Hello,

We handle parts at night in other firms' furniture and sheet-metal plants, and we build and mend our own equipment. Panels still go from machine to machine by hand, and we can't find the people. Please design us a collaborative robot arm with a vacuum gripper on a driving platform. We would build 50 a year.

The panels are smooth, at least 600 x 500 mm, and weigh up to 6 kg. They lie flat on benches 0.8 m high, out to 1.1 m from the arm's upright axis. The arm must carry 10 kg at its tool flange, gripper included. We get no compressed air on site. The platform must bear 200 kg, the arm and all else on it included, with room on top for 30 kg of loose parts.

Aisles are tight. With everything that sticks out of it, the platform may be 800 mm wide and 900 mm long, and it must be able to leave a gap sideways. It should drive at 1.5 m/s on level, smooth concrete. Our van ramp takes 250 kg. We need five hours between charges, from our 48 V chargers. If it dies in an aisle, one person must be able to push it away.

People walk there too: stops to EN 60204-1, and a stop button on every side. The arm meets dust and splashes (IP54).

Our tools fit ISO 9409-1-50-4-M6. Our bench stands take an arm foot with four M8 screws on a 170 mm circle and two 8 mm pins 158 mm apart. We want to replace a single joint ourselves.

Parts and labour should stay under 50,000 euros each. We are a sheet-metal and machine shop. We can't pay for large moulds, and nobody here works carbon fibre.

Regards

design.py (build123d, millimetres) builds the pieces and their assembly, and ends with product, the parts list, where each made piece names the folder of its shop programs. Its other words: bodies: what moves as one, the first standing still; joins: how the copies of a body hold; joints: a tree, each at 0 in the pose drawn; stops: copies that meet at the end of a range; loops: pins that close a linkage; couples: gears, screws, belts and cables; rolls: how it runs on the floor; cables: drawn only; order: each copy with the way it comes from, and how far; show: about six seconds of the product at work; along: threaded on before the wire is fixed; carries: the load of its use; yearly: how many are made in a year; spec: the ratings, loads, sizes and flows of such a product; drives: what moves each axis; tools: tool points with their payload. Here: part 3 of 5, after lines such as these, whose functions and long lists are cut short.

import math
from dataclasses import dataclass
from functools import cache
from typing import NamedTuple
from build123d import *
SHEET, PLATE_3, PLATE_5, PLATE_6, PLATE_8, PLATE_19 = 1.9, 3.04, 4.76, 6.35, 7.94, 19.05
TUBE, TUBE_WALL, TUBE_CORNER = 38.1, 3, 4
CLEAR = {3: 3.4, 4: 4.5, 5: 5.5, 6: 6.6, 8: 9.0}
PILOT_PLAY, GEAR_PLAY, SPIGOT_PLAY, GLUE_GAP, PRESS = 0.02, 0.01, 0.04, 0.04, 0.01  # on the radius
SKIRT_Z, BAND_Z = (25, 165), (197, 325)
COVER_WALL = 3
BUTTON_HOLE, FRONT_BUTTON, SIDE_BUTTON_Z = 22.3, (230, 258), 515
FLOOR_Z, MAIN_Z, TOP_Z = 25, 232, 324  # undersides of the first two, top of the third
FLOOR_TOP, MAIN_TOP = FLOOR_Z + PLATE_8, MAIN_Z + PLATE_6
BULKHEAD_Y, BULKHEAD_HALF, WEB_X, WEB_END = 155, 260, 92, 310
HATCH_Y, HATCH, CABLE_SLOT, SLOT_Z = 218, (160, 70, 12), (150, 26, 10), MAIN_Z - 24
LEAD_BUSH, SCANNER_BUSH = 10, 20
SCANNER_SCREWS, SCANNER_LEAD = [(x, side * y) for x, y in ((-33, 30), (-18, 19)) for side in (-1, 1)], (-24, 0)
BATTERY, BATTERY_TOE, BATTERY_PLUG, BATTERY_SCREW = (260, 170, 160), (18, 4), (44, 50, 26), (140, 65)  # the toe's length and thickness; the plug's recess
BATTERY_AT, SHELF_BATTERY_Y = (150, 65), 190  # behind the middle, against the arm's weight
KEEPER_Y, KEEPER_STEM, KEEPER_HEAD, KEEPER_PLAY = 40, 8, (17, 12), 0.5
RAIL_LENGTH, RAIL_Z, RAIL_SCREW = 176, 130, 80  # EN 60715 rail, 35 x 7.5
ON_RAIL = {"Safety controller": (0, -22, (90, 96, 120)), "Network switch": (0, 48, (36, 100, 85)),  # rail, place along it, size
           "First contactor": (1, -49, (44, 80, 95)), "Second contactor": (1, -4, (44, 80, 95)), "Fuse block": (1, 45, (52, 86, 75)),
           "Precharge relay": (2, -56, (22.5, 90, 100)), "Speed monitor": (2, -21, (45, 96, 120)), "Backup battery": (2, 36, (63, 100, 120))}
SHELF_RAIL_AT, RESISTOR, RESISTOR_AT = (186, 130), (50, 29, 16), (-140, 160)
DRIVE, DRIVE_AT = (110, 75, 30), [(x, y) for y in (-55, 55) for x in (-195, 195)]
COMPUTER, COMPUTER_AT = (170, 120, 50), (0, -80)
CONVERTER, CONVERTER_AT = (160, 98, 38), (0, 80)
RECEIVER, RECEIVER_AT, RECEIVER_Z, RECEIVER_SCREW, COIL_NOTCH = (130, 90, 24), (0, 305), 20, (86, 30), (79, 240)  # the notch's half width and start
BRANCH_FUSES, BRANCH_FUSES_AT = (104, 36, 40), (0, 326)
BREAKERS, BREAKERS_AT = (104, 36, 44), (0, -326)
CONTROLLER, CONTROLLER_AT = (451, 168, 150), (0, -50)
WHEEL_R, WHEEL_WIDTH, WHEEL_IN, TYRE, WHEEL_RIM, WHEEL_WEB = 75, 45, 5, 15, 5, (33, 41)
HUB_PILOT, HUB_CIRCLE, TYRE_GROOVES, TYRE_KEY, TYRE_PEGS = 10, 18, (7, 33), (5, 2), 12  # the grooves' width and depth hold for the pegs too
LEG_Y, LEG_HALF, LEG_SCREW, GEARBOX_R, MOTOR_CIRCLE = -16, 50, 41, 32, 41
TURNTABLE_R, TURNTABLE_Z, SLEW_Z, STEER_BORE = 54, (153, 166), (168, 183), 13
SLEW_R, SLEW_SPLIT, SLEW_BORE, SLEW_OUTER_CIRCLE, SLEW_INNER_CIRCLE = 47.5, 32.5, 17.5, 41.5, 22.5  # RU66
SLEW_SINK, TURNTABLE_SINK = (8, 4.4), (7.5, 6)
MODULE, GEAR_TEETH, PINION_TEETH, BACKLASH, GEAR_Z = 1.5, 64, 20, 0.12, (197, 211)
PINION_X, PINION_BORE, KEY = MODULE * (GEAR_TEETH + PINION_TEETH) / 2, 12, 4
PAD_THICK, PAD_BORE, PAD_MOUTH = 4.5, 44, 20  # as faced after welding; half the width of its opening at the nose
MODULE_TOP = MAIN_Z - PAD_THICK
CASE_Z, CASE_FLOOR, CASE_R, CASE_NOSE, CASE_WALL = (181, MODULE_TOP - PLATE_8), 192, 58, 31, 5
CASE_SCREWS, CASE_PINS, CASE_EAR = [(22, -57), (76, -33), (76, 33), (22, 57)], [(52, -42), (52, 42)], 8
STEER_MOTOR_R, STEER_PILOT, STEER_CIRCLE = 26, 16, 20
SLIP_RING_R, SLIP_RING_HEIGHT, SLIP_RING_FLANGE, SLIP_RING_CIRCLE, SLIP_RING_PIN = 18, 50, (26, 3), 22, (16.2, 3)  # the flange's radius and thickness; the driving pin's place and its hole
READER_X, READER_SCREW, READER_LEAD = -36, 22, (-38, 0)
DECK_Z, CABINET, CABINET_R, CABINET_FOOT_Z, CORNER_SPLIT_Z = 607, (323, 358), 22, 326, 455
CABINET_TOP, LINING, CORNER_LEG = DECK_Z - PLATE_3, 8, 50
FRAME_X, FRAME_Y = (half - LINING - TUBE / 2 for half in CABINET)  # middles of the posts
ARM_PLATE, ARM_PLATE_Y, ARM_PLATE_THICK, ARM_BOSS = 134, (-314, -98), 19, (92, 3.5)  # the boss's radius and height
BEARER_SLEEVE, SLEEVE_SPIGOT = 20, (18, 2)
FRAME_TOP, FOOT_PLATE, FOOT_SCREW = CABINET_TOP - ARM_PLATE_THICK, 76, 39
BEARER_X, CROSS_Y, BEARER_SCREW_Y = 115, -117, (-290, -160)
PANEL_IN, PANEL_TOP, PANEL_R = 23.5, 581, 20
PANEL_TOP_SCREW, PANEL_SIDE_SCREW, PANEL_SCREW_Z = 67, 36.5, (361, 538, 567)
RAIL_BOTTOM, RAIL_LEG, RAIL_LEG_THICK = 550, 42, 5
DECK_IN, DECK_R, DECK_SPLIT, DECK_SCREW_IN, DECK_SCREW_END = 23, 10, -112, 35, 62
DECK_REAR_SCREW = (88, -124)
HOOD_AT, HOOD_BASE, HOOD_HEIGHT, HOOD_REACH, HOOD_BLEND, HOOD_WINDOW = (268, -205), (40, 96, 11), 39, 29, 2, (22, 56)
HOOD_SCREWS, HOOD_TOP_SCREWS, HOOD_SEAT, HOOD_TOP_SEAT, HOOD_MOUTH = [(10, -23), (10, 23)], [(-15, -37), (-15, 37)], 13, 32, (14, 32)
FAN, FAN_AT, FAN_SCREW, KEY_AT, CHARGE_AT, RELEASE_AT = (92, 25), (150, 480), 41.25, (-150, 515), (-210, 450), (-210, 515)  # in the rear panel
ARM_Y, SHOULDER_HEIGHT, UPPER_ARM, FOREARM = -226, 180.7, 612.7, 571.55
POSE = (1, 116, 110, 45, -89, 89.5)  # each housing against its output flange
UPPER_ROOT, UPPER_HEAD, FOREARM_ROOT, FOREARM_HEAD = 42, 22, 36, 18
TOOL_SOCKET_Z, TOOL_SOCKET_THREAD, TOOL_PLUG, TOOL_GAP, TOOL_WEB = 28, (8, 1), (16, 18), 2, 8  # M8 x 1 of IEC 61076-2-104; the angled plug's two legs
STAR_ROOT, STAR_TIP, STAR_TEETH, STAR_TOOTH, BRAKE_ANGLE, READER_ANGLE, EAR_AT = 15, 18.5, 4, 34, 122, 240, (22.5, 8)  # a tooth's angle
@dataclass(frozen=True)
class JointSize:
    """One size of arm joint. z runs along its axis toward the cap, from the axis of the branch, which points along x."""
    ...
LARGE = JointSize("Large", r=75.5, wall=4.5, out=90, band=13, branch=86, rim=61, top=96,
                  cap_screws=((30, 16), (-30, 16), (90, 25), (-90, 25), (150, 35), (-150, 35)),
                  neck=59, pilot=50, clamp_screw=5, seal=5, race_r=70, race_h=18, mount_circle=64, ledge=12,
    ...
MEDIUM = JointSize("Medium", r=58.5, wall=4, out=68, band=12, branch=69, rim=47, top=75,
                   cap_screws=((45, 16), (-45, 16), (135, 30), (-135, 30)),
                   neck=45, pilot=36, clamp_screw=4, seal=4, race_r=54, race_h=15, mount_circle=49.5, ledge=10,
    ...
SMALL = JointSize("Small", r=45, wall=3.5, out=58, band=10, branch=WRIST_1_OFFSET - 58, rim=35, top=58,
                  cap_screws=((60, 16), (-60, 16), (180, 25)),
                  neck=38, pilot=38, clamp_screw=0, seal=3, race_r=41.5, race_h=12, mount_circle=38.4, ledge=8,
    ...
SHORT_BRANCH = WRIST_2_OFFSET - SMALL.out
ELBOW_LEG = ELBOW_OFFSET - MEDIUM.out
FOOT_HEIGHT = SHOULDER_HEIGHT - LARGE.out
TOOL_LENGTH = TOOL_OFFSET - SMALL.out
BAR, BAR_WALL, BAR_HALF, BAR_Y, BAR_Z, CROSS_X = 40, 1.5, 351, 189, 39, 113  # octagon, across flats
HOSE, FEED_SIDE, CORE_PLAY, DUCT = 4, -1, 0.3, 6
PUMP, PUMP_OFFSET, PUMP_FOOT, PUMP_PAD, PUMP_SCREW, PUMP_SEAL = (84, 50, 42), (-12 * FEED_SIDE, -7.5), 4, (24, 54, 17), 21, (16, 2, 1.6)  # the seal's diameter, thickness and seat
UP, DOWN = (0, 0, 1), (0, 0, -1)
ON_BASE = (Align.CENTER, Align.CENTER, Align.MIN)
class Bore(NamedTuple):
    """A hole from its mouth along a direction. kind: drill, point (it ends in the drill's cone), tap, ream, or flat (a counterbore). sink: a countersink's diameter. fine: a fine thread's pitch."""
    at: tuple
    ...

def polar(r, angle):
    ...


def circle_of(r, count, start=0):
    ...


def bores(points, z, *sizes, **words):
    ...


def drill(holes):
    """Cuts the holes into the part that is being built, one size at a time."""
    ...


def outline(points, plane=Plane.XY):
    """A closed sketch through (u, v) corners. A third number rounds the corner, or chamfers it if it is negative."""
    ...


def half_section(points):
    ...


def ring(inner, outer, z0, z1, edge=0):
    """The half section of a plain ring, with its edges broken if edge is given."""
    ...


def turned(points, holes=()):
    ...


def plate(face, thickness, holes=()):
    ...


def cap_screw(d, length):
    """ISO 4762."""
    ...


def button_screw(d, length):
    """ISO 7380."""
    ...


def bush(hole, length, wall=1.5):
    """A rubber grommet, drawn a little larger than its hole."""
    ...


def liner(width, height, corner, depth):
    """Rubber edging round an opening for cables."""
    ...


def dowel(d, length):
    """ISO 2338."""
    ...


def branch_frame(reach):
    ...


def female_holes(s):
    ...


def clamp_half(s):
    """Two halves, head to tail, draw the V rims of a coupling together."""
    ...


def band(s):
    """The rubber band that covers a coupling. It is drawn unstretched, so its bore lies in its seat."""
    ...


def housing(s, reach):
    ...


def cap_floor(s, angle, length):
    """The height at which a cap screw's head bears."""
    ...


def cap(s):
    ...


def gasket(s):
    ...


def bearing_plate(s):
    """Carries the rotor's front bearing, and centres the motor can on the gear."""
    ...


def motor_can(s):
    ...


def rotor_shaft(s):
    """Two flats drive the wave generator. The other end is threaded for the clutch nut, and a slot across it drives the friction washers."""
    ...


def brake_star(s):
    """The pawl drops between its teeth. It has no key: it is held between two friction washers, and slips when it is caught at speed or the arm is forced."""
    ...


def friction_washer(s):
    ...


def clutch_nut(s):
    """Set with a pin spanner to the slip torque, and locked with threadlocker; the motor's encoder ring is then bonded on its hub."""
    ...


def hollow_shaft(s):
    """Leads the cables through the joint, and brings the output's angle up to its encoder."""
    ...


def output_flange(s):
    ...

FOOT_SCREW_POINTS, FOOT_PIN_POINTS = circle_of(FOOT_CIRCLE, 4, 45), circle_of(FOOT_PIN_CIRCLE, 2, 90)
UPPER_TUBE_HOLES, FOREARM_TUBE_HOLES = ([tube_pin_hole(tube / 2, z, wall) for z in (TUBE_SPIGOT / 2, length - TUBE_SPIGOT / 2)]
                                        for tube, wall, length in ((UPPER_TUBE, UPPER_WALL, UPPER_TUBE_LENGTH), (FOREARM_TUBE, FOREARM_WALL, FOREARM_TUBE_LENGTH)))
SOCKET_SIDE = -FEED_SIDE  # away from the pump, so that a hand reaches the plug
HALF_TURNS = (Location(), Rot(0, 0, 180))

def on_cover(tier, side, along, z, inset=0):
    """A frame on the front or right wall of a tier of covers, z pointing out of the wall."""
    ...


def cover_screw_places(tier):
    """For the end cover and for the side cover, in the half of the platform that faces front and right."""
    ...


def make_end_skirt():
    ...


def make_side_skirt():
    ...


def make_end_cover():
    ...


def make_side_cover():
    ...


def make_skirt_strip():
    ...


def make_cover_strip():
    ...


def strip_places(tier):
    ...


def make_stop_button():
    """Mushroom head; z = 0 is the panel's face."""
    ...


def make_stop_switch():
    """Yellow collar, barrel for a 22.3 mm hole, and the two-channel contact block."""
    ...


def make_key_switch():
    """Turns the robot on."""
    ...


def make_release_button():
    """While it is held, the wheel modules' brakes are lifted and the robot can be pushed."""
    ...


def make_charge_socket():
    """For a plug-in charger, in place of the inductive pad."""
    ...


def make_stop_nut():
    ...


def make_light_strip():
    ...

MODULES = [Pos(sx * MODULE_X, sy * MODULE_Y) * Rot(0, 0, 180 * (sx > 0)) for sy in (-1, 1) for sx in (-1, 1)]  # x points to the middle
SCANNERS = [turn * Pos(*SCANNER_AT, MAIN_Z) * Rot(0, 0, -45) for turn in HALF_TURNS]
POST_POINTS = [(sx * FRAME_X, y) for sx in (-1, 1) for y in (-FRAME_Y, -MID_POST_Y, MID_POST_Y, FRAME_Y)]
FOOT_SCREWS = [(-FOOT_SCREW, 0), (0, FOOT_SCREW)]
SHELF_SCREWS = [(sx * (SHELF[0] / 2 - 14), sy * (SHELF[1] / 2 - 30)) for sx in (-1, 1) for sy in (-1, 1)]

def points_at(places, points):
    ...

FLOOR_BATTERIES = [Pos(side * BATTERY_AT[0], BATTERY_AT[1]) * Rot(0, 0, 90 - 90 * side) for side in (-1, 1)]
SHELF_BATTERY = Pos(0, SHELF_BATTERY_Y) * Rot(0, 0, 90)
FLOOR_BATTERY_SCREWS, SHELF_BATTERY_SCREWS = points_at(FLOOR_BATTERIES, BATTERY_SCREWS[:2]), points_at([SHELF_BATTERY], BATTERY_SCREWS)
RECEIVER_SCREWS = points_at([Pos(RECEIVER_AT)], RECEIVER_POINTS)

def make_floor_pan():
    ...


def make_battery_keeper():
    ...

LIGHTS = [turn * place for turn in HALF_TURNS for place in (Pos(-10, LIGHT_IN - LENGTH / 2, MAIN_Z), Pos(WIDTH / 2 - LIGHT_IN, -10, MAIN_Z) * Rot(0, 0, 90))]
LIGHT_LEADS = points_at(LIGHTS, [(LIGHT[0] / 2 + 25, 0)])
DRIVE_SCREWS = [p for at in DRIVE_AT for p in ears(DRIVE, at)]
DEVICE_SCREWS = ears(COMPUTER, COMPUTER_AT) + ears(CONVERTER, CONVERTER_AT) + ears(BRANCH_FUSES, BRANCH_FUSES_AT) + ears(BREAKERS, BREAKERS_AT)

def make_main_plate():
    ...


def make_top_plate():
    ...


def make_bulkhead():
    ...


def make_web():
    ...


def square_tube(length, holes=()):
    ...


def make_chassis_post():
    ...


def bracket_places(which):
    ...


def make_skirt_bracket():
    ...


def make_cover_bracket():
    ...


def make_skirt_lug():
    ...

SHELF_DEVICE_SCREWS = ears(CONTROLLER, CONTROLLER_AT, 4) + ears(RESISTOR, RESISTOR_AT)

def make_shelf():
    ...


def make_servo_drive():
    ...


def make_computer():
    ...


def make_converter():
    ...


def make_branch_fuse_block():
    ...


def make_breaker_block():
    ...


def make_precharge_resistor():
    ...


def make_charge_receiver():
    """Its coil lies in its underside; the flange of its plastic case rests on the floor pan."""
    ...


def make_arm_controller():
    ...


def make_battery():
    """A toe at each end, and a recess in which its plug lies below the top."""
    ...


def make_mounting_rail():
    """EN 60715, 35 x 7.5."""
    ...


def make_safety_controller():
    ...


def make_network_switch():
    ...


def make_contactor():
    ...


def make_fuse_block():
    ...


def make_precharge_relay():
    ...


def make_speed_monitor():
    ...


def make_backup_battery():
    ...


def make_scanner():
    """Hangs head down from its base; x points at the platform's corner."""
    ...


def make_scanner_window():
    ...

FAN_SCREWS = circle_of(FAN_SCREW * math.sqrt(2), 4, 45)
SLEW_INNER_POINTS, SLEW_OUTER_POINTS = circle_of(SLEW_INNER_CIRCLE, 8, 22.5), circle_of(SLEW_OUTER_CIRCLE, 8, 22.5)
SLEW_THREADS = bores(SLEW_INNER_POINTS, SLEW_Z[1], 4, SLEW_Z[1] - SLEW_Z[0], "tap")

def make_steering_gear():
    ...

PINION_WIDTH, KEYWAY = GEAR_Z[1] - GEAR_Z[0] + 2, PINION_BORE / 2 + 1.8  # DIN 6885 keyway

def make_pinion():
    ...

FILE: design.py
def slew_race(r, size):
    middle = sum(SLEW_Z) / 2
    return [(r, middle - size), (r + size, middle), (r, middle + size)]


@cache
def make_steering_bearing_inner_ring():
    r = SLEW_SPLIT - 0.25
    return turned([(SLEW_BORE, SLEW_Z[0], -0.5), (r, SLEW_Z[0]), *slew_race(r, 3), (r, SLEW_Z[1]), (SLEW_BORE, SLEW_Z[1], -0.5)], SLEW_THREADS)


@cache
def make_steering_bearing_outer_ring():
    r = SLEW_SPLIT + 0.25
    return turned([(r, SLEW_Z[0]), (SLEW_R - PILOT_PLAY, SLEW_Z[0]), (SLEW_R - PILOT_PLAY, SLEW_Z[1], -0.6), (r, SLEW_Z[1]), *slew_race(r, 2.7)[::-1]],
                  bores(SLEW_OUTER_POINTS, SLEW_Z[0], CLEAR[4], 15, along=UP) + bores(SLEW_OUTER_POINTS, SLEW_Z[0], *SLEW_SINK, "flat", UP, False))


def merged_circles(*circles):
    with BuildSketch() as sketch:
        for centre, r in circles:
            with Locations(centre):
                Circle(r)
        fillet([v for v in sketch.vertices() if abs(v.Y) > 1 and sum(abs(math.dist((v.X, v.Y), c) - r) < 1e-3 for c, r in circles) == 2], 7)
    return sketch.face()


@cache
def case_face():
    """Round the gear, with a nose for the pinion and ears for the screws."""
    (x0, y0), (x1, y1) = CASE_SCREWS[3], CASE_SCREWS[2]
    start = polar(CASE_R, 115)
    half = [start, (x0 - 2, y0 + CASE_EAR + 3.5), (x1 + 7, y1 + 6), (PINION_X + CASE_NOSE, 14)]
    with BuildSketch() as sketch:
        with BuildLine():
            FilletPolyline(half + [(x, -y) for x, y in half[::-1]], radius=CASE_EAR + 2)
            ThreePointArc((start[0], -start[1]), (-CASE_R, 0), start)
        make_face()
    return sketch.face()


def case_pocket_face():
    return merged_circles(((0, 0), CASE_R - CASE_WALL), ((PINION_X, 0), CASE_NOSE - CASE_WALL))


def case_holes():
    return (bores(CASE_SCREWS, CASE_Z[1], 6, 14, "tap", through=False) + bores(CASE_PINS, CASE_Z[1], 5, 9, "ream", through=False)
            + bores(SLEW_OUTER_POINTS, SLEW_Z[1], 4, CASE_FLOOR - SLEW_Z[1], "tap", UP))


@cache
def make_steering_housing():
    with BuildPart() as case:
        extrude(Pos(0, 0, CASE_Z[0]) * case_face(), CASE_Z[1] - CASE_Z[0], dir=UP)
        extrude(Pos(0, 0, CASE_FLOOR) * case_pocket_face(), CASE_Z[1], dir=UP, mode=Mode.SUBTRACT)
        Cylinder(SLEW_R, SLEW_Z[1], align=ON_BASE, mode=Mode.SUBTRACT)
        Cylinder(SLEW_SPLIT + 1, CASE_Z[1], align=ON_BASE, mode=Mode.SUBTRACT)
        drill(case_holes())
    return case.part


STEER_MOTOR_POINTS = [(PINION_X + x, y) for x, y in circle_of(STEER_CIRCLE, 4, 45)]
READER_POINTS = [(READER_X - 6, side * READER_SCREW) for side in (-1, 1)]
SLIP_RING_POINTS = circle_of(SLIP_RING_CIRCLE, 3, 60)


def module_pad_face():
    """A horseshoe over the rim of the steering lid."""
    with BuildSketch() as sketch:
        add(case_face())
        add(merged_circles(((0, 0), PAD_BORE), ((PINION_X, 0), STEER_MOTOR_R + 1.5)), mode=Mode.SUBTRACT)
        with Locations((PINION_X, 0)):
            Rectangle(2 * CASE_NOSE, 2 * PAD_MOUTH, align=(Align.MIN, Align.CENTER), mode=Mode.SUBTRACT)
    return sketch.face()


MODULE_PAD_HOLES = bores(CASE_SCREWS, 0, CLEAR[6], PAD_THICK, along=UP)


@cache
def make_module_pad():
    """Welded under the main plate. All four are then faced and drilled in one set-up and left bare, so that the wheels stand in one plane within 0.2 mm."""
    return plate(module_pad_face(), PAD_THICK, MODULE_PAD_HOLES)


def lid_face():
    with BuildSketch() as sketch:
        add(case_face())
        Circle(SLIP_RING_R, mode=Mode.SUBTRACT)
        with Locations((PINION_X, 0)):
            Circle(STEER_PILOT, mode=Mode.SUBTRACT)
    return sketch.face()


def lid_holes():
    return (bores(CASE_SCREWS, PLATE_8, CLEAR[6], PLATE_8) + bores(STEER_MOTOR_POINTS + [READER_LEAD], PLATE_8, CLEAR[4], PLATE_8)
            + bores(CASE_PINS[:1], PLATE_8, 5, PLATE_8, "ream") + bores(CASE_PINS[1:], PLATE_8, 5.1, PLATE_8) + bores(READER_POINTS + SLIP_RING_POINTS, PLATE_8, 3, PLATE_8, "tap"))


@cache
def make_steering_lid():
    return plate(lid_face(), PLATE_8, lid_holes())


@cache
def make_slip_ring():
    """It stands on its flange, centred in the steering lid."""
    r, (flange, thick), bore = SLIP_RING_R - 0.05, SLIP_RING_FLANGE, STEER_BORE - 2.9
    return turned([(bore, -PLATE_8), (r, -PLATE_8, -0.5), (r, 0), (flange, 0), (flange, thick), (r, thick), (r, SLIP_RING_HEIGHT, 2), (0, SLIP_RING_HEIGHT), (0, 2), (bore, 2)],
                  bores(SLIP_RING_POINTS, thick, CLEAR[3], thick))


@cache
def make_slip_ring_rotor():
    """A loose pin in the steering gear takes it round, so that its leads carry no torque."""
    hub, (at, hole) = GEAR_Z[1] + 2 - MODULE_TOP, SLIP_RING_PIN
    with BuildPart() as rotor:
        revolve(half_section([(0, hub + 2), (at + 1.4, hub + 2), (at + 1.4, hub + 4), (STEER_BORE - 3, hub + 4), (STEER_BORE - 3, 1.9), (0, 1.9)]), Axis.Z)
        with Locations((at, 0, hub - 4)):
            Cylinder(hole / 2 - 0.2, 6, align=ON_BASE)
    return rotor.part


@cache
def make_steering_motor():
    """Planetary stage, motor, brake and encoder cap; it stands on its flange."""
    r, pilot = STEER_MOTOR_R, STEER_PILOT - PILOT_PLAY
    return turned([(PINION_BORE / 2 + 0.1, -3), (pilot, -3, -0.5), (pilot, 0), (r, 0, -0.5), (r, 45), (r - 2, 45), (r - 2, 120), (r - 5, 120), (r - 5, 138, 2), (0, 138), (0, 20), (PINION_BORE / 2 + 0.1, 20)],
                  bores(circle_of(STEER_CIRCLE, 4, 45), 0, 4, 9, "tap", UP, False))


PINION_SCREW_HOLE, END_WASHER = bores([(0, 0)], GEAR_Z[0] - MODULE_TOP + 0.3, 5, 12.5, "tap", UP, False), 1.2


@cache
def make_pinion_washer():
    return turned(ring(2.65, 7.5, -END_WASHER, 0))


@cache
def make_steering_motor_shaft():
    """Keyed, with a shoulder and a tapped end (DIN 332) for the screw that holds the pinion."""
    low, r = GEAR_Z[0] - MODULE_TOP, PINION_BORE / 2
    with BuildPart() as shaft:
        revolve(half_section([(0, low + 0.3), (r - 0.01, low + 0.3, -0.5), (r - 0.01, low + PINION_WIDTH), (r + 2, low + PINION_WIDTH), (r + 2, -3.5), (r, -3.5), (r, 19.9), (0, 19.9)]), Axis.Z)
        with Locations((0, 0, low + 1)):
            Box(KEYWAY - 0.3, KEY - 0.02, PINION_WIDTH - 2, align=(Align.MIN, Align.CENTER, Align.MIN))
        drill(PINION_SCREW_HOLE)
    return shaft.part


@cache
def make_steering_encoder_ring():
    return turned(ring(SLEW_SPLIT - 2 + GLUE_GAP, SLEW_SPLIT + 7, GEAR_Z[1], GEAR_Z[1] + 3, 0.4))


@cache
def make_steering_encoder_head():
    with BuildPart() as head:
        with Locations((READER_X - 6, 0, CASE_Z[1] - 1)):
            Box(7, 2 * READER_SCREW + 7, 2)
        with Locations((READER_X - 2, 0, GEAR_Z[1] + 3.6)):
            Box(12, 24, CASE_Z[1] - GEAR_Z[1] - 3.6, align=ON_BASE)
        drill(bores(READER_POINTS, CASE_Z[1], CLEAR[3], 2))
    return head.part


def turntable_profile():
    pilot, (low, high) = SLEW_BORE - PILOT_PLAY, TURNTABLE_Z
    return [(STEER_BORE, low, -2), (TURNTABLE_R, low, -0.5), (TURNTABLE_R, high, -0.5), (SLEW_SPLIT - 1.5, high), (SLEW_SPLIT - 1.5, SLEW_Z[0]), (pilot, SLEW_Z[0]), (pilot, SLEW_Z[0] + 3, -0.5), (STEER_BORE, SLEW_Z[0] + 3, -0.5)]


LEG_MIDDLE = LEG_Y + PLATE_19 / 2
LEG_SCREWS = [(side * LEG_SCREW, LEG_MIDDLE) for side in (-1, 1)]
LEG_HEIGHT = TURNTABLE_Z[0] - WHEEL_R
TURNTABLE_SCREWS = [(x, y) for x, y in SLEW_INNER_POINTS if abs(y - LEG_MIDDLE) > PLATE_19 / 2]  # the six that the carrier leaves free
TURNTABLE_SEAT = TURNTABLE_Z[0] + TURNTABLE_SINK[1]


def turntable_holes():
    return (bores(TURNTABLE_SCREWS, TURNTABLE_Z[0], *TURNTABLE_SINK, "flat", UP, False) + bores(TURNTABLE_SCREWS, TURNTABLE_SEAT, CLEAR[4], SLEW_Z[0] - TURNTABLE_SEAT, along=UP)
            + bores(LEG_SCREWS, TURNTABLE_Z[1], 14, 8, "flat", through=False) + bores(LEG_SCREWS, TURNTABLE_Z[1] - 8, CLEAR[8], TURNTABLE_Z[1] - TURNTABLE_Z[0] - 8))


@cache
def make_turntable():
    return turned(turntable_profile(), turntable_holes())


def carrier_face():
    """Seen along the wheel's axis, with a notch under the turntable for the cable."""
    with BuildSketch() as sketch:
        with BuildLine():
            Polyline((LEG_HALF, 0), (LEG_HALF, LEG_HEIGHT), (12, LEG_HEIGHT), (12, LEG_HEIGHT - 16))
            ThreePointArc((12, LEG_HEIGHT - 16), (0, LEG_HEIGHT - 28), (-12, LEG_HEIGHT - 16))
            Polyline((-12, LEG_HEIGHT - 16), (-12, LEG_HEIGHT), (-LEG_HALF, LEG_HEIGHT), (-LEG_HALF, 0))
            ThreePointArc((-LEG_HALF, 0), (0, -LEG_HALF), (LEG_HALF, 0))
        make_face()
        Circle(GEARBOX_R, mode=Mode.SUBTRACT)
    return sketch.face()


MOTOR_POINTS, HUB_POINTS = circle_of(MOTOR_CIRCLE, 4, 45), circle_of(HUB_CIRCLE, 5)


def carrier_holes():
    return bores(MOTOR_POINTS, PLATE_19, 5, PLATE_19, "tap") + [Bore((x, LEG_HEIGHT, PLATE_19 / 2), 8, 18, "tap", (0, -1, 0), False) for x, _ in LEG_SCREWS]


@cache
def make_wheel_carrier():
    return plate(carrier_face(), PLATE_19, carrier_holes())


WEB_Y = WHEEL_IN + WHEEL_WEB[0]


@cache
def make_wheel_motor():
    """Motor, brake and encoder behind the flange, the planetary stage in front; z runs out along the wheel's axis."""
    box = GEARBOX_R - PILOT_PLAY
    return turned([(0, LEG_Y - 68), (36, LEG_Y - 68, 4), (36, LEG_Y - 7), (47, LEG_Y - 7), (47, LEG_Y), (box, LEG_Y), (box, WEB_Y - 4, -1), (24.1, WEB_Y - 4), (24.1, WEB_Y - 18), (0, WEB_Y - 18)],
                  bores(MOTOR_POINTS, LEG_Y, CLEAR[5], 7))


@cache
def make_wheel_motor_flange():
    pilot = HUB_PILOT - PILOT_PLAY
    return turned([(0, WEB_Y - 17.9), (24, WEB_Y - 17.9), (24, WEB_Y), (pilot, WEB_Y), (pilot, WEB_Y + 4, -0.5), (0, WEB_Y + 4)], bores(HUB_POINTS, WEB_Y, 5, 10, "tap", through=False))


HUB_R = WHEEL_R - TYRE


def hub_rim():
    """Two grooves keep the tyre from walking off."""
    width, floor = TYRE_KEY[0], HUB_R - TYRE_KEY[1]
    return [(HUB_R, 0), *(p for z in TYRE_GROOVES for p in ((HUB_R, z), (floor, z), (floor, z + width), (HUB_R, z + width))), (HUB_R, WHEEL_WIDTH)]


def wheel_hub_profile():
    inside, (low, high) = HUB_R - WHEEL_RIM, WHEEL_WEB
    return [(HUB_PILOT, low, -0.5), (inside, low, 3), (inside, 0, -0.5), *hub_rim(), (inside, WHEEL_WIDTH), (inside, high, 2), (HUB_PILOT, high)]


def wheel_hub_holes():
    """The tyre flows into the blind holes round the rim, and these pegs carry its torque."""
    pegs = [Bore((x, y, WHEEL_WIDTH / 2), *TYRE_KEY, "point", (-x / HUB_R, -y / HUB_R, 0), False) for x, y in circle_of(HUB_R, TYRE_PEGS, 15)]
    return bores(HUB_POINTS, WHEEL_WEB[1], CLEAR[5], WHEEL_WEB[1] - WHEEL_WEB[0]) + pegs


@cache
def make_wheel_hub():
    return turned(wheel_hub_profile(), wheel_hub_holes())


def tyre_profile():
    """Crowned, so that it leaves its mould to both sides. Of 75 Shore A, it gives over 1 mm under its share of the weight, and keeps four wheels on a floor that is twisted by 3.5 mm."""
    deep = HUB_R - WHEEL_RIM + 1
    return [(deep, 0), (WHEEL_R - 0.8, 0, 3), (WHEEL_R, WHEEL_WIDTH / 2), (WHEEL_R - 0.8, WHEEL_WIDTH, 3), (deep, WHEEL_WIDTH)]

@cache
def make_tyre():
    with BuildPart() as tyre:
        revolve(half_section(tyre_profile()), Axis.Z)
        add(make_wheel_hub(), mode=Mode.SUBTRACT)
    return tyre.part


# ================================================================ cabinet
CABINET_POST = FRAME_TOP - TOP_Z - PLATE_5
RAIL_Z_MID = FRAME_TOP - TUBE / 2
END_TUBE, SIDE_TUBE, BEARER = 2 * FRAME_X - TUBE, 2 * FRAME_Y - TUBE, FRAME_Y + CROSS_Y - TUBE
SIDES = {"end": CABINET[0], "side": CABINET[1]}


def cabinet_wall(k):
    """A frame on the floor below wall k (front, right, rear, left): x along it, y up, z out."""
    return Rot(0, 0, 90 * k) * Pos(0, -CABINET[1 - k % 2], 0) * Rot(90, 0, 0)


def top_screws(half):
    return [(x, PANEL_SCREW_Z[2]) for x in (PANEL_TOP_SCREW - half, 0, half - PANEL_TOP_SCREW)]


def panel_screws(half):
    return top_screws(half) + [(side * (half - PANEL_SIDE_SCREW), z) for side in (-1, 1) for z in PANEL_SCREW_Z[:2]]


def cabinet_post_holes():
    """The panel screws take nearly four threads in the wall, and carry only the panels."""
    along = PANEL_SIDE_SCREW - LINING - TUBE / 2
    heights = [z - TOP_Z - PLATE_5 for z in PANEL_SCREW_Z[:2]]
    return [Bore((-along, -TUBE / 2, z), 5, TUBE_WALL, "tap", (0, 1, 0)) for z in heights] + [Bore((TUBE / 2, along, z), 5, TUBE_WALL, "tap", (-1, 0, 0)) for z in heights]


@cache
def make_cabinet_post():
    return square_tube(CABINET_POST, cabinet_post_holes())


def frame_tube_holes(which):
    length = END_TUBE if which == "end" else SIDE_TUBE
    return [Bore((TUBE / 2, z - RAIL_Z_MID, length / 2 + x), 5, TUBE_WALL, "tap", (-1, 0, 0)) for x, z in top_screws(SIDES[which])]


@cache
def make_frame_end_tube():
    return square_tube(END_TUBE, frame_tube_holes("end"))


@cache
def make_frame_side_tube():
    return square_tube(SIDE_TUBE, frame_tube_holes("side"))


def make_frame_cross_tube():
    return square_tube(END_TUBE)


def bearer_holes():
    spots = [CROSS_Y - TUBE / 2 - y for y in BEARER_SCREW_Y]
    return [Bore((0, side * TUBE / 2, z), BEARER_SLEEVE, TUBE_WALL, along=(0, -side, 0)) for side in (1, -1) for z in spots]


@cache
def make_arm_bearer():
    return square_tube(BEARER, bearer_holes())


SLEEVE_Z = FRAME_TOP - TUBE - ARM_BOSS[1]
ARM_PLATE_Z = CABINET_TOP + ARM_BOSS[1] - ARM_PLATE_THICK
SLEEVE_LENGTH = ARM_PLATE_Z + SLEEVE_SPIGOT[1] - SLEEVE_Z


@cache
def make_bearer_sleeve():
    """Welded through both walls of a bearer, it gives a long screw bare steel to clamp. The tops and spigots of all four are milled after welding; the spigots take the base's torque."""
    bore, outer, spigot, neck = CLEAR[8] / 2, BEARER_SLEEVE / 2 - 0.05, SLEEVE_SPIGOT[0] / 2 - SPIGOT_PLAY, SLEEVE_LENGTH - SLEEVE_SPIGOT[1] - 0.5
    return turned([(bore, 0), (outer, 0, -0.5), (outer, neck), (spigot, neck), (spigot, SLEEVE_LENGTH, -0.3), (bore, SLEEVE_LENGTH)])


def frame_foot_face():
    edge, far = TUBE / 2, FOOT_PLATE - TUBE / 2
    with BuildSketch() as sketch:
        add(outline([(edge, -edge, TUBE_CORNER), (edge, far, 6), (-edge + 5, far, 6), (-far, edge - 5, 6), (-far, -edge, 6)]))
        with Locations(FOOT_SCREWS):
            Circle(3.5, mode=Mode.SUBTRACT)
    return sketch.face()


@cache
def make_frame_foot():
    return plate(frame_foot_face(), PLATE_5)


ARM_PLATE_SCREWS = [(side * BEARER_X, y) for side in (-1, 1) for y in BEARER_SCREW_Y]
DECK_REAR_SCREWS = [(side * DECK_REAR_SCREW[0], DECK_REAR_SCREW[1]) for side in (-1, 1)]
ARM_SCREWS, ARM_PINS = ([(x, ARM_Y + y) for x, y in points] for points in (FOOT_SCREW_POINTS, FOOT_PIN_POINTS))
ARM_CABLE_HOLE = 25
ARM_LEADS = ((-4, 2.6), (0, 2.2), (4, 2.6))  # place across the hole, and diameter


def arm_plate_face():
    front, back = ARM_PLATE_Y
    return outline([(-ARM_PLATE, front, 8), (ARM_PLATE, front, 8), (ARM_PLATE, back, 8), (-ARM_PLATE, back, 8)])


def arm_boss_face(play=0):
    with BuildSketch() as sketch:
        with Locations((0, ARM_Y)):
            Circle(ARM_BOSS[0] + play)
        split(bisect_by=Plane.XZ.offset(play - ARM_PLATE_Y[0]), keep=Keep.BOTTOM)
    return sketch.face()


def arm_plate_holes():
    top, ledge = ARM_PLATE_THICK, ARM_PLATE_THICK - ARM_BOSS[1]
    return (bores(ARM_SCREWS, top, 8, top, "tap") + bores(ARM_PLATE_SCREWS, ledge, 8, ledge, "tap") + bores(ARM_PINS, top, 8, 11, "ream", through=False)
            + bores(DECK_REAR_SCREWS, ledge, 4, 9, "tap", through=False))


def make_arm_plate():
    """Its boss stands through the deck, so that the foot is clamped on bare metal."""
    with BuildPart() as mount:
        extrude(arm_plate_face(), ARM_PLATE_THICK - ARM_BOSS[1], dir=UP)
        extrude(arm_boss_face(), ARM_PLATE_THICK, dir=UP)
        drill(arm_plate_holes() + bores([(0, ARM_Y)], ARM_PLATE_THICK, 2 * ARM_CABLE_HOLE, ARM_PLATE_THICK) + bores(ARM_PLATE_SCREWS, 0, *SLEEVE_SPIGOT, "flat", UP, False))
    return mount.part


def make_arm_cable_grommet():
    """Slit, so that it goes round the arm's leads; the hole squeezes it shut on them, and keeps the cabinet's dust out of the arm."""
    r = ARM_CABLE_HOLE
    return turned([(0, -12), (r + 0.25, -12, -0.5), (r + 0.25, 0), (r + 3, 0), (r + 3, 2), (0, 2)], [Bore((x, 0, 2), d + 0.1, 14) for x, d in ARM_LEADS])


def edge_rail_section():
    """x inward from the cabinet's face, y up."""
    under = CABINET_TOP - RAIL_LEG_THICK
    return [(0, RAIL_BOTTOM), (LINING, RAIL_BOTTOM), (LINING, under - 9), (LINING + 9, under), (RAIL_LEG, under), (RAIL_LEG, CABINET_TOP), (0, CABINET_TOP, CABINET_R)]


def edge_rail_half(which):
    return SIDES[which] - CORNER_LEG - 0.2


def deck_screw_spots(which):
    end = SIDES[which] - DECK_SCREW_END
    return (-end, 0, end) if which == "end" else (-end, end)


def edge_rail_holes(which):
    return ([Bore((0, z, x), 6, LINING, along=(1, 0, 0)) for x, z in top_screws(SIDES[which])]
            + [Bore((DECK_SCREW_IN, CABINET_TOP, x), 4, RAIL_LEG_THICK, "tap", (0, -1, 0)) for x in deck_screw_spots(which)])


def edge_rail(which):
    with BuildPart() as rail:
        extrude(outline(edge_rail_section()), edge_rail_half(which), both=True)
        drill(edge_rail_holes(which))
    return rail.part


@cache
def make_end_edge_rail():
    return edge_rail("end")


@cache
def make_side_edge_rail():
    return edge_rail("side")


def corner_holes(z):
    along, face = PANEL_SIDE_SCREW - LINING - TUBE / 2, TUBE / 2 + LINING
    return [Bore((-along, -face, z), 6.5, LINING, along=(0, 1, 0)), Bore((face, along, z), 6.5, LINING, along=(-1, 0, 0))]


def corner_cover(low, high, screw_z):
    """Wraps a post, whose middle is the origin."""
    face, leg, post = TUBE / 2 + LINING, TUBE / 2 + LINING - CORNER_LEG, TUBE / 2 + 0.3
    with BuildPart() as corner:
        extrude(outline([(leg, -face), (face, -face, CABINET_R), (face, -leg), (leg, -leg)], Plane.XY.offset(low)), high - low)
        if high == CABINET_TOP:
            fillet([e for e in corner.edges().group_by(Axis.Z)[-1] if e.center().X > leg + 1 and e.center().Y < -leg - 1], CABINET_R - 0.5)
        room = lambda inset, z: outline([(leg - 1, inset - post), (post - inset, inset - post, 3), (post - inset, 1 - leg), (leg - 1, 1 - leg)], Plane.XY.offset(z))
        roof = CABINET_TOP - FRAME_TOP - 3
        loft([room(0, CABINET_FOOT_Z - 1), room(0, FRAME_TOP + 0.5), room(roof + 2, FRAME_TOP + roof + 0.5), room(roof + 2, CABINET_TOP + 1)], ruled=True, mode=Mode.SUBTRACT)
        drill(corner_holes(screw_z))
    return corner.part


@cache
def make_lower_corner():
    return corner_cover(CABINET_FOOT_Z, CORNER_SPLIT_Z - 0.2, PANEL_SCREW_Z[0])


@cache
def make_upper_corner():
    return corner_cover(CORNER_SPLIT_Z + 0.2, CABINET_TOP, PANEL_SCREW_Z[1])


def panel_face(which):
    half = SIDES["side" if which == "side" else "end"]
    edge = half - PANEL_IN
    with BuildSketch() as sketch:
        add(outline([(-edge, CABINET_FOOT_Z, 1), (edge, CABINET_FOOT_Z, 1), (edge, PANEL_TOP, PANEL_R), (-edge, PANEL_TOP, PANEL_R)]))
        with Locations(panel_screws(half)):
            Circle(3.25, mode=Mode.SUBTRACT)
        if which == "side":
            with Locations((0, SIDE_BUTTON_Z)):
                Circle(BUTTON_HOLE / 2, mode=Mode.SUBTRACT)
        if which == "rear":
            with Locations(KEY_AT, CHARGE_AT, RELEASE_AT):
                Circle(BUTTON_HOLE / 2, mode=Mode.SUBTRACT)
            with Locations(FAN_AT):
                with Locations(FAN_SCREWS):
                    Circle(CLEAR[4] / 2, mode=Mode.SUBTRACT)
                for y in range(-36, 37, 9):
                    with Locations((0, y)):
                        SlotOverall(2 * round(math.sqrt(42 ** 2 - y ** 2)), 5, mode=Mode.SUBTRACT)
    return sketch.face()


def make_front_panel():
    return plate(panel_face("front"), SHEET)


def make_rear_panel():
    return plate(panel_face("rear"), SHEET)


@cache
def make_side_panel():
    return plate(panel_face("side"), SHEET)


def deck_screws(way):
    """way: -1 for the deck, 1 for the lid behind it."""
    points = [(x, way * (CABINET[1] - DECK_SCREW_IN)) for x in deck_screw_spots("end")] + [(side * (CABINET[0] - DECK_SCREW_IN), way * deck_screw_spots("side")[1]) for side in (-1, 1)]
    return points + DECK_REAR_SCREWS * (way < 0)


HOOD_POINTS = [(HOOD_AT[0] + x, HOOD_AT[1] + y) for x, y in HOOD_SCREWS + HOOD_TOP_SCREWS]


def deck_face(way):
    x, far, near = CABINET[0] - DECK_IN, way * (CABINET[1] - DECK_IN), DECK_SPLIT + way * 0.4
    with BuildSketch() as sketch:
        add(outline([(-x, far, DECK_R), (x, far, DECK_R), (x, near), (-x, near)]))
        if way < 0:
            add(arm_boss_face(1), mode=Mode.SUBTRACT)
            with Locations((HOOD_AT[0] - 6, HOOD_AT[1])):
                RectangleRounded(*HOOD_WINDOW, 5, mode=Mode.SUBTRACT)
    return sketch.face()


def deck_holes(way):
    return bores(deck_screws(way), PLATE_3, CLEAR[4], PLATE_3, sink=9) + bores(HOOD_POINTS * (way < 0), PLATE_3, 4, PLATE_3, "tap")


def make_deck():
    return plate(deck_face(-1), PLATE_3, deck_holes(-1))


def make_lid():
    return plate(deck_face(1), PLATE_3, deck_holes(1))


def make_cable_hood():
    """An outlet for outside hoses and cables to a tool; its grommet is not pierced."""
    depth, width, base = HOOD_BASE
    with BuildPart() as hood:
        with BuildSketch():
            RectangleRounded(depth, width, 3)
        extrude(amount=base)
        with BuildSketch(Plane.XZ):
            with BuildLine():
                Polyline((depth / 2 - 2, base), (-HOOD_REACH, base), (-HOOD_REACH, HOOD_HEIGHT - 2), (2 - HOOD_REACH, HOOD_HEIGHT), (4 - HOOD_REACH, HOOD_HEIGHT))
                RadiusArc((4 - HOOD_REACH, HOOD_HEIGHT), (depth / 2 - 2, base), 58)
            make_face()
        extrude(amount=width / 2 - 2, both=True)
        fillet([e for e in hood.edges() if abs(abs(e.center().Y) - width / 2 + 2) < 0.01 and e.center().Z > base + 1], HOOD_BLEND)
        extrude(outline([(-HOOD_REACH - 1, HOOD_MOUTH[0]), (-17, HOOD_MOUTH[0]), (-17, -1), (5, -1), (5, 15), (-18, HOOD_MOUTH[1]), (-HOOD_REACH - 1, HOOD_MOUTH[1])], Plane.XZ),
                HOOD_WINDOW[1] / 2, both=True, mode=Mode.SUBTRACT)
        with BuildSketch(Plane.XY.offset(HOOD_SEAT)):
            with Locations([(x + 6, y) for x, y in HOOD_SCREWS]):
                SlotCenterToCenter(12, 8.4)
        extrude(amount=HOOD_HEIGHT, mode=Mode.SUBTRACT)
        drill(bores(HOOD_TOP_SCREWS, HOOD_HEIGHT, 8.4, HOOD_HEIGHT - HOOD_TOP_SEAT, "flat", through=False) + bores(HOOD_SCREWS + HOOD_TOP_SCREWS, HOOD_HEIGHT, CLEAR[4] + 0.3, HOOD_HEIGHT))
    return hood.part


def make_hood_insert():
    with BuildPart() as insert:
        with Locations((5 - HOOD_REACH, 0, sum(HOOD_MOUTH) / 2)):
            Box(10, HOOD_WINDOW[1] + 0.4, HOOD_MOUTH[1] - HOOD_MOUTH[0] + 0.4)
        drill([Bore((-HOOD_REACH, y, sum(HOOD_MOUTH) / 2), 8, 9, along=(1, 0, 0), through=False) for y in (-14, 14)])
    return insert.part


# ================================================================ the made pieces of the three joint sizes
def make_large_housing():
    return housing(LARGE, LARGE.branch)


def make_large_cap():
    return cap(LARGE)


def make_large_gasket():
    return gasket(LARGE)


def make_large_band():
    return band(LARGE)


def make_large_clamp_half():
    return clamp_half(LARGE)


def make_large_bearing_plate():
    return bearing_plate(LARGE)


def make_large_motor_can():
    return motor_can(LARGE)


def make_large_rotor_shaft():
    return rotor_shaft(LARGE)


def make_large_brake_star():
    return brake_star(LARGE)


def make_large_friction_washer():
    return friction_washer(LARGE)


def make_large_clutch_nut():
    return clutch_nut(LARGE)


def make_large_hollow_shaft():
    return hollow_shaft(LARGE)


def make_large_output_flange():
    return output_flange(LARGE)


def make_medium_housing():
    return housing(MEDIUM, MEDIUM.branch)


def make_medium_cap():
    return cap(MEDIUM)


def make_medium_gasket():
    return gasket(MEDIUM)


def make_medium_band():
    return band(MEDIUM)


def make_medium_clamp_half():
    return clamp_half(MEDIUM)


def make_medium_bearing_plate():
    return bearing_plate(MEDIUM)


def make_medium_motor_can():
    return motor_can(MEDIUM)


def make_medium_rotor_shaft():
    return rotor_shaft(MEDIUM)


def make_medium_brake_star():
    return brake_star(MEDIUM)


def make_medium_hollow_shaft():
    return hollow_shaft(MEDIUM)


def make_medium_output_flange():
    return output_flange(MEDIUM)


def make_small_housing():
    return housing(SMALL, SMALL.branch)


def make_small_cap():
    return cap(SMALL)


def make_small_gasket():
    return gasket(SMALL)


def make_small_band():
    return band(SMALL)


def make_small_bearing_plate():
    return bearing_plate(SMALL)


def make_small_motor_can():
    return motor_can(SMALL)


def make_small_rotor_shaft():
    return rotor_shaft(SMALL)


def make_small_brake_star():
    return brake_star(SMALL)


def make_small_hollow_shaft():
    return hollow_shaft(SMALL)


def make_small_output_flange():
    return output_flange(SMALL)


def make_friction_washer():
    """The elbow and the wrists share it, and the nut."""
    return friction_washer(MEDIUM)


def make_clutch_nut():
    return clutch_nut(MEDIUM)


def make_short_housing():
    return housing(SMALL, SHORT_BRANCH)


# ================================================================ places
OVER, MESH = Rot(180, 0, 0), Rot(0, 0, 180 / PINION_TEETH)


def spots(points, z, frames=(Location(),), turn=Location()):
    return [frame * Pos(x, y, z) * turn for frame in frames for x, y in points]


SHELF_TOP = TOP_Z + PLATE_5
BULKHEADS = [turn * Pos(0, -BULKHEAD_Y, FLOOR_TOP) * Rot(90, 0, 0) for turn in HALF_TURNS]
WEBS = [turn * Pos(x, BULKHEAD_Y + PLATE_5, FLOOR_TOP) * Rot(90, 90, 0) for turn in HALF_TURNS for x in (WEB_X, -WEB_X - PLATE_5)]
RAILS = [wall * Pos(0, RAIL_Z - FLOOR_TOP, PLATE_5) for wall in BULKHEADS] + [Pos(*SHELF_RAIL_AT, SHELF_TOP)]
CLIPPED = {device: RAILS[rail] * Pos(along, 0, 0) for device, (rail, along, _) in ON_RAIL.items()}
BATTERIES = spots([(0, 0)], FLOOR_TOP, FLOOR_BATTERIES) + spots([(0, 0)], SHELF_TOP, [SHELF_BATTERY])
KEEPERS = spots([(0, BATTERY_AT[1] + side * KEEPER_Y + PLATE_5 / 2) for side in (-1, 1)], FLOOR_TOP, turn=Rot(90, 0, 0))
WALLS = [cabinet_wall(k) for k in range(4)]
BUTTONS = [turn * on_cover(BAND_Z, "front", *FRONT_BUTTON) for turn in HALF_TURNS] + spots([(0, SIDE_BUTTON_Z)], SHEET, WALLS[1::2])
KEY_SWITCH, CHARGE_SOCKET, RELEASE_BUTTON = spots([KEY_AT, CHARGE_AT, RELEASE_AT], SHEET, [WALLS[2]])
BUTTON_NUTS = [button * Pos(0, 0, -wall) for button, wall in zip(BUTTONS + [KEY_SWITCH, CHARGE_SOCKET, RELEASE_BUTTON], [COVER_WALL] * 2 + [SHEET] * 5)]
COVER_SCREWS = [turn * place for tier in (SKIRT_Z, BAND_Z) for turn in HALF_TURNS for places in cover_screw_places(tier).values() for place in places]
CARRIERS = [module * Rot(0, 0, 90) for module in MODULES]  # the wheels point ahead, outboard of their steering axes
AXLES = spots([(0, 0)], WHEEL_R, CARRIERS, Rot(-90, 0, 0))
WHEELS = spots([(0, 0)], WHEEL_IN, AXLES)


def frame_tube(k, length):
    return WALLS[k] * Pos(length / 2, RAIL_Z_MID, -LINING - TUBE / 2) * Rot(0, -90, 0)


# The arm from its foot out: C is a coupling, J a joint's housing.
FOOT = Pos(0, ARM_Y, ARM_PLATE_Z + ARM_PLATE_THICK)
C1 = FOOT * Pos(0, 0, FOOT_HEIGHT)
J1 = C1 * Pos(0, 0, LARGE.out) * Rot(0, 0, POSE[0])
C2 = J1 * branch_frame(LARGE.branch)
J2 = C2 * Pos(0, 0, LARGE.out) * Rot(0, 0, POSE[1])
C3 = J2 * branch_frame(LARGE.branch)
J3 = J2 * Pos(UPPER_ARM, 0, 0) * Rot(0, 0, 180)
C4 = J3 * branch_frame(MEDIUM.branch)
C5 = J3 * Pos(0, 0, -MEDIUM.out) * Rot(0, 0, 180 + POSE[2])
ELBOW = C5 * Pos(0, 0, -ELBOW_LEG)
C6 = ELBOW * branch_frame(ELBOW_LEG)
J4 = ELBOW * Pos(FOREARM, 0, 0) * OVER * Rot(0, 0, 180)
C7 = J4 * branch_frame(SMALL.branch)
C8 = J4 * Pos(0, 0, -SMALL.out) * Rot(0, 0, 180 + POSE[3])
J5 = C8 * branch_frame(SMALL.branch).inverse()
C9 = J5 * Pos(0, 0, -SMALL.out) * Rot(0, 0, POSE[4])
J6 = C9 * branch_frame(SHORT_BRANCH).inverse()
C10 = J6 * Pos(0, 0, -SMALL.out) * Rot(0, 0, -POSE[5])
TOOL = C10 * Pos(0, 0, -TOOL_LENGTH) * OVER
BARS = [TOOL * turn * Pos(0, BAR_Y, BAR_Z) for turn in HALF_TURNS]
INLET = BARS[0] * Rot(135, 0, 0) * Pos(0, 0, BAR / 2)
PAD = TOOL * Pos(FEED_SIDE * CROSS_X, 0, BAR_Z - BAR / 2 - 0.1 - PLATE_3) * OVER  # behind the centre plate
PUMP_PLACE = PAD * Pos(0, 0, PUMP_PAD[2])
TOOL_SOCKET = C10 * Pos(SOCKET_SIDE * SMALL.r, 0, TOOL_SOCKET_Z - TOOL_LENGTH) * Rot(0, SOCKET_SIDE * 90, 0)
CROSS_PLACES = [TOOL * Pos(side * CROSS_X, 0, BAR_Z) * Rot(0, 0, 90) for side in (-FEED_SIDE, FEED_SIDE)]
UPPER_TUBE_PLACE, FOREARM_TUBE_PLACE = C3 * Pos(0, 0, UPPER_ROOT), C6 * Pos(0, 0, FOREARM_ROOT)
TUBE_PINS = [tube * Plane(hole.at, z_dir=hole.along).location for tube, holes in ((UPPER_TUBE_PLACE, UPPER_TUBE_HOLES), (FOREARM_TUBE_PLACE, FOREARM_TUBE_HOLES)) for hole in holes]


class ArmJoint(NamedTuple):
    name: str
    size: JointSize
    nth: int  # among the joints of its size
    housing: Location
    output: Location
    housing_on: str
    output_on: str
    angle: float  # from the arm's upright home
    speed: int
    rated: int
    peak: int


ARM = [ArmJoint("base", LARGE, 0, J1, C1, "shoulder link", "platform", POSE[0], 120, 280, 330),
       ArmJoint("shoulder", LARGE, 1, J2, C2, "upper arm", "shoulder link", POSE[1] - 180, 120, 280, 330),
       ArmJoint("elbow", MEDIUM, 0, J3, C5, "upper arm", "forearm", POSE[2], 180, 130, 150),
       ArmJoint("wrist 1", SMALL, 0, J4, C8, "forearm", "wrist 1 link", POSE[3] - 180, 180, 34, 56),
       ArmJoint("wrist 2", SMALL, 1, J5, C9, "wrist 1 link", "wrist 2 link", POSE[4], 180, 34, 56),
       ArmJoint("wrist 3", SMALL, 2, J6, C10, "wrist 2 link", "tool", -POSE[5], 180, 34, 56)]


def housings(s):
    return [j.housing for j in ARM if j.size is s]


def outputs(s):
    return [j.output * Pos(0, 0, s.out) for j in ARM if j.size is s]


def couplings(s):
    return {LARGE: [C1, C2, C3], MEDIUM: [C4, C5, C6], SMALL: [C7, C8, C9, C10]}[s]


def clamp_halves(s):
    return [coupling * turn for coupling in couplings(s) for turn in HALF_TURNS]


def rotor_bearings(s):
    return [place * Pos(0, 0, z) for place in housings(s) for z in (s.z_front, s.z_rear)]


def friction_washers(*sizes):
    return [place * Pos(0, 0, z) for s in sizes for place in housings(s) for z in (s.z_clutch, s.z_star + s.star)]


def at_height(height, *sizes, of=housings):
    return [place * Pos(0, 0, getattr(s, height)) for s in sizes for place in of(s)]


CAN_TOPS = [j.housing * Pos(0, 0, j.size.z_can) for j in ARM]
BRAKES = spots([(0, 0)], 0, CAN_TOPS, Rot(0, 0, BRAKE_ANGLE))
CAP_SCREWS = [(j.name, length, j.housing * Pos(*polar(j.size.cap_circle, angle), cap_floor(j.size, angle, length))) for j in ARM for angle, length in j.size.cap_screws]
WRIST_SCREW_PLACES = [coupling * Plane(hole.at, z_dir=-Vector(hole.along)).offset(-0.14).location for coupling in couplings(SMALL) for hole in female_holes(SMALL)]

if __name__ == "__main__":
    assembly = Compound(children=[
        Pos(0, 0, FLOOR_Z) * make_floor_pan(),  # Floor pan-1
        Pos(0, 0, MAIN_Z) * make_main_plate(),  # Main plate-1
        Pos(0, 0, TOP_Z - PLATE_6) * make_top_plate(),  # Top plate-1
        *[place * make_bulkhead() for place in BULKHEADS],  # Bulkhead
        *[place * make_web() for place in WEBS],  # Web
        *[place * make_battery_keeper() for place in KEEPERS],  # Battery keeper
        *[place * make_module_pad() for place in spots([(0, 0)], MODULE_TOP, MODULES)],  # Module pad
        *[place * make_chassis_post() for place in spots(POST_POINTS, MAIN_TOP)],  # Chassis post
        *[place * make_skirt_bracket() for place in bracket_places("skirt")],  # Skirt bracket
        *[place * make_cover_bracket() for place in bracket_places("cover")],  # Cover bracket
        *[place * make_skirt_lug() for place in bracket_places("lug")],  # Skirt lug
        *[place * make_end_skirt() for place in HALF_TURNS],  # End skirt
        *[place * make_side_skirt() for place in HALF_TURNS],  # Side skirt
        *[place * make_end_cover() for place in HALF_TURNS],  # End cover
        *[place * make_side_cover() for place in HALF_TURNS],  # Side cover
        *[place * make_skirt_strip() for place in strip_places(SKIRT_Z)],  # Skirt seam strip
        *[place * make_cover_strip() for place in strip_places(BAND_Z)],  # Cover seam strip
        *[place * button_screw(5, 10) for place in COVER_SCREWS],  # Cover screw
        *[place * make_stop_button() for place in BUTTONS],  # Stop button
        *[place * make_stop_switch() for place in BUTTONS],  # Stop switch
        *[place * make_stop_nut() for place in BUTTON_NUTS],  # Stop switch nut
        *[place * make_light_strip() for place in LIGHTS],  # Light strip
        *[place * liner(*HATCH, PLATE_6) for place in spots([(0, -HATCH_Y), (0, HATCH_Y)], MAIN_TOP)],  # Hatch liner
        *[place * liner(*CABLE_SLOT, PLATE_5) for place in spots([(0, SLOT_Z - FLOOR_TOP)], PLATE_5, BULKHEADS)],  # Slot liner
        *[place * bush(LEAD_BUSH, 6) for place in spots(LIGHT_LEADS + points_at(MODULES, [READER_LEAD]), MAIN_TOP)],  # Lead bush
        *[place * bush(SCANNER_BUSH, 6) for place in spots([SCANNER_LEAD], PLATE_6, SCANNERS)],  # Scanner bush
        KEY_SWITCH * make_key_switch(),  # Key switch-1
        CHARGE_SOCKET * make_charge_socket(),  # Charge socket-1
        RELEASE_BUTTON * make_release_button(),  # Release button-1
        *[place * make_scanner() for place in SCANNERS],  # Safety scanner
        *[place * make_scanner_window() for place in SCANNERS],  # Scanner window
        *[place * cap_screw(5, 12) for place in spots(SCANNER_SCREWS, PLATE_6, SCANNERS)],  # Scanner screw
        *[place * make_battery() for place in BATTERIES],  # Battery
        *[place * cap_screw(5, 12) for place in spots(FLOOR_BATTERY_SCREWS, FLOOR_TOP + BATTERY_TOE[1]) + spots(SHELF_BATTERY_SCREWS, SHELF_TOP + BATTERY_TOE[1])],  # Battery screw
        *[place * make_servo_drive() for place in spots(DRIVE_AT, MAIN_TOP)],  # Servo drive
        Pos(*COMPUTER_AT, MAIN_TOP) * make_computer(),  # Computer-1
        Pos(*CONVERTER_AT, MAIN_TOP) * make_converter(),  # Converter-1
        Pos(*BRANCH_FUSES_AT, MAIN_TOP) * make_branch_fuse_block(),  # Branch fuse block-1
        Pos(*BREAKERS_AT, MAIN_TOP) * make_breaker_block(),  # Breaker block-1
        Pos(*RECEIVER_AT, RECEIVER_Z) * make_charge_receiver(),  # Charge receiver-1
        *[place * make_mounting_rail() for place in RAILS],  # Mounting rail
        CLIPPED["Safety controller"] * make_safety_controller(),  # Safety controller-1
        CLIPPED["Network switch"] * make_network_switch(),  # Network switch-1
        *[place * make_contactor() for place in (CLIPPED["First contactor"], CLIPPED["Second contactor"])],  # Contactor
        CLIPPED["Fuse block"] * make_fuse_block(),  # Fuse block-1
        CLIPPED["Precharge relay"] * make_precharge_relay(),  # Precharge relay-1
        CLIPPED["Speed monitor"] * make_speed_monitor(),  # Speed monitor-1
        CLIPPED["Backup battery"] * make_backup_battery(),  # Backup battery-1
        *[place * cap_screw(4, 6) for place in spots(circle_of(RAIL_SCREW, 2), 1, RAILS)],  # Rail screw
        Pos(0, 0, TOP_Z) * make_shelf(),  # Shelf-1
        *[place * cap_screw(6, 12) for place in spots(SHELF_SCREWS, SHELF_TOP)],  # Shelf screw
        Pos(*CONTROLLER_AT, SHELF_TOP) * make_arm_controller(),  # Arm controller-1
        Pos(*RESISTOR_AT, SHELF_TOP) * make_precharge_resistor(),  # Precharge resistor-1
        *[place * cap_screw(4, 8) for place in spots(DRIVE_SCREWS + DEVICE_SCREWS, MAIN_TOP + 2) + spots(RECEIVER_SCREWS, FLOOR_TOP + 2) + spots(SHELF_DEVICE_SCREWS, SHELF_TOP + 2)],  # Device screw
        *[place * make_steering_housing() for place in MODULES],  # Steering housing
        *[place * make_steering_lid() for place in spots([(0, 0)], CASE_Z[1], MODULES)],  # Steering lid
        *[place * dowel(5, 16) for place in spots(CASE_PINS, CASE_Z[1] - 8.5, MODULES)],  # Lid dowel
        *[place * cap_screw(6, 30) for place in spots(CASE_SCREWS, MAIN_TOP, MODULES)],  # Module screw
        *[place * make_steering_bearing_outer_ring() for place in MODULES],  # Steering bearing outer ring

        *[place * cap_screw(4, 20) for place in spots(SLEW_OUTER_POINTS, SLEW_Z[0] + SLEW_SINK[1], MODULES, OVER)],  # Steering bearing screw
        *[place * make_steering_motor() for place in spots([(PINION_X, 0)], MODULE_TOP, MODULES)],  # Steering motor
        *[place * cap_screw(4, 16) for place in spots(STEER_MOTOR_POINTS, CASE_Z[1], MODULES, OVER)],  # Steering motor screw
        *[place * make_steering_motor_shaft() for place in spots([(PINION_X, 0)], MODULE_TOP, MODULES, MESH)],  # Steering motor shaft
        *[place * make_pinion() for place in spots([(PINION_X, 0)], GEAR_Z[0], MODULES, MESH)],  # Pinion
        *[place * make_pinion_washer() for place in spots([(PINION_X, 0)], GEAR_Z[0], MODULES)],  # Pinion washer
        *[place * button_screw(5, 10) for place in spots([(PINION_X, 0)], GEAR_Z[0] - END_WASHER, MODULES, OVER)],  # Pinion screw
        *[place * make_steering_encoder_head() for place in MODULES],  # Steering encoder head
        *[place * cap_screw(3, 8) for place in spots(READER_POINTS, CASE_Z[1] - 2, MODULES, OVER)],  # Steering encoder screw
        *[place * make_slip_ring() for place in spots([(0, 0)], MODULE_TOP, MODULES)],  # Slip ring
        *[place * cap_screw(3, 10) for place in spots(SLIP_RING_POINTS, MODULE_TOP + SLIP_RING_FLANGE[1], MODULES)],  # Slip ring screw
        *[place * make_slip_ring_rotor() for place in spots([(0, 0)], MODULE_TOP, CARRIERS)],  # Slip ring rotor
        *[place * make_steering_bearing_inner_ring() for place in CARRIERS],  # Steering bearing inner ring
        *[place * make_steering_gear() for place in CARRIERS],  # Steering gear
        *[place * make_steering_encoder_ring() for place in CARRIERS],  # Steering encoder ring
        *[place * make_turntable() for place in CARRIERS],  # Turntable
        *[place * cap_screw(4, 35) for place in spots(SLEW_INNER_POINTS, GEAR_Z[1] + 2, CARRIERS)],  # Steering gear screw
        *[place * cap_screw(4, 16) for place in spots(TURNTABLE_SCREWS, TURNTABLE_SEAT, CARRIERS, OVER)],  # Turntable screw
        *[place * make_wheel_carrier() for place in spots([(0, LEG_Y + PLATE_19)], WHEEL_R, CARRIERS, Rot(90, 0, 0))],  # Wheel carrier
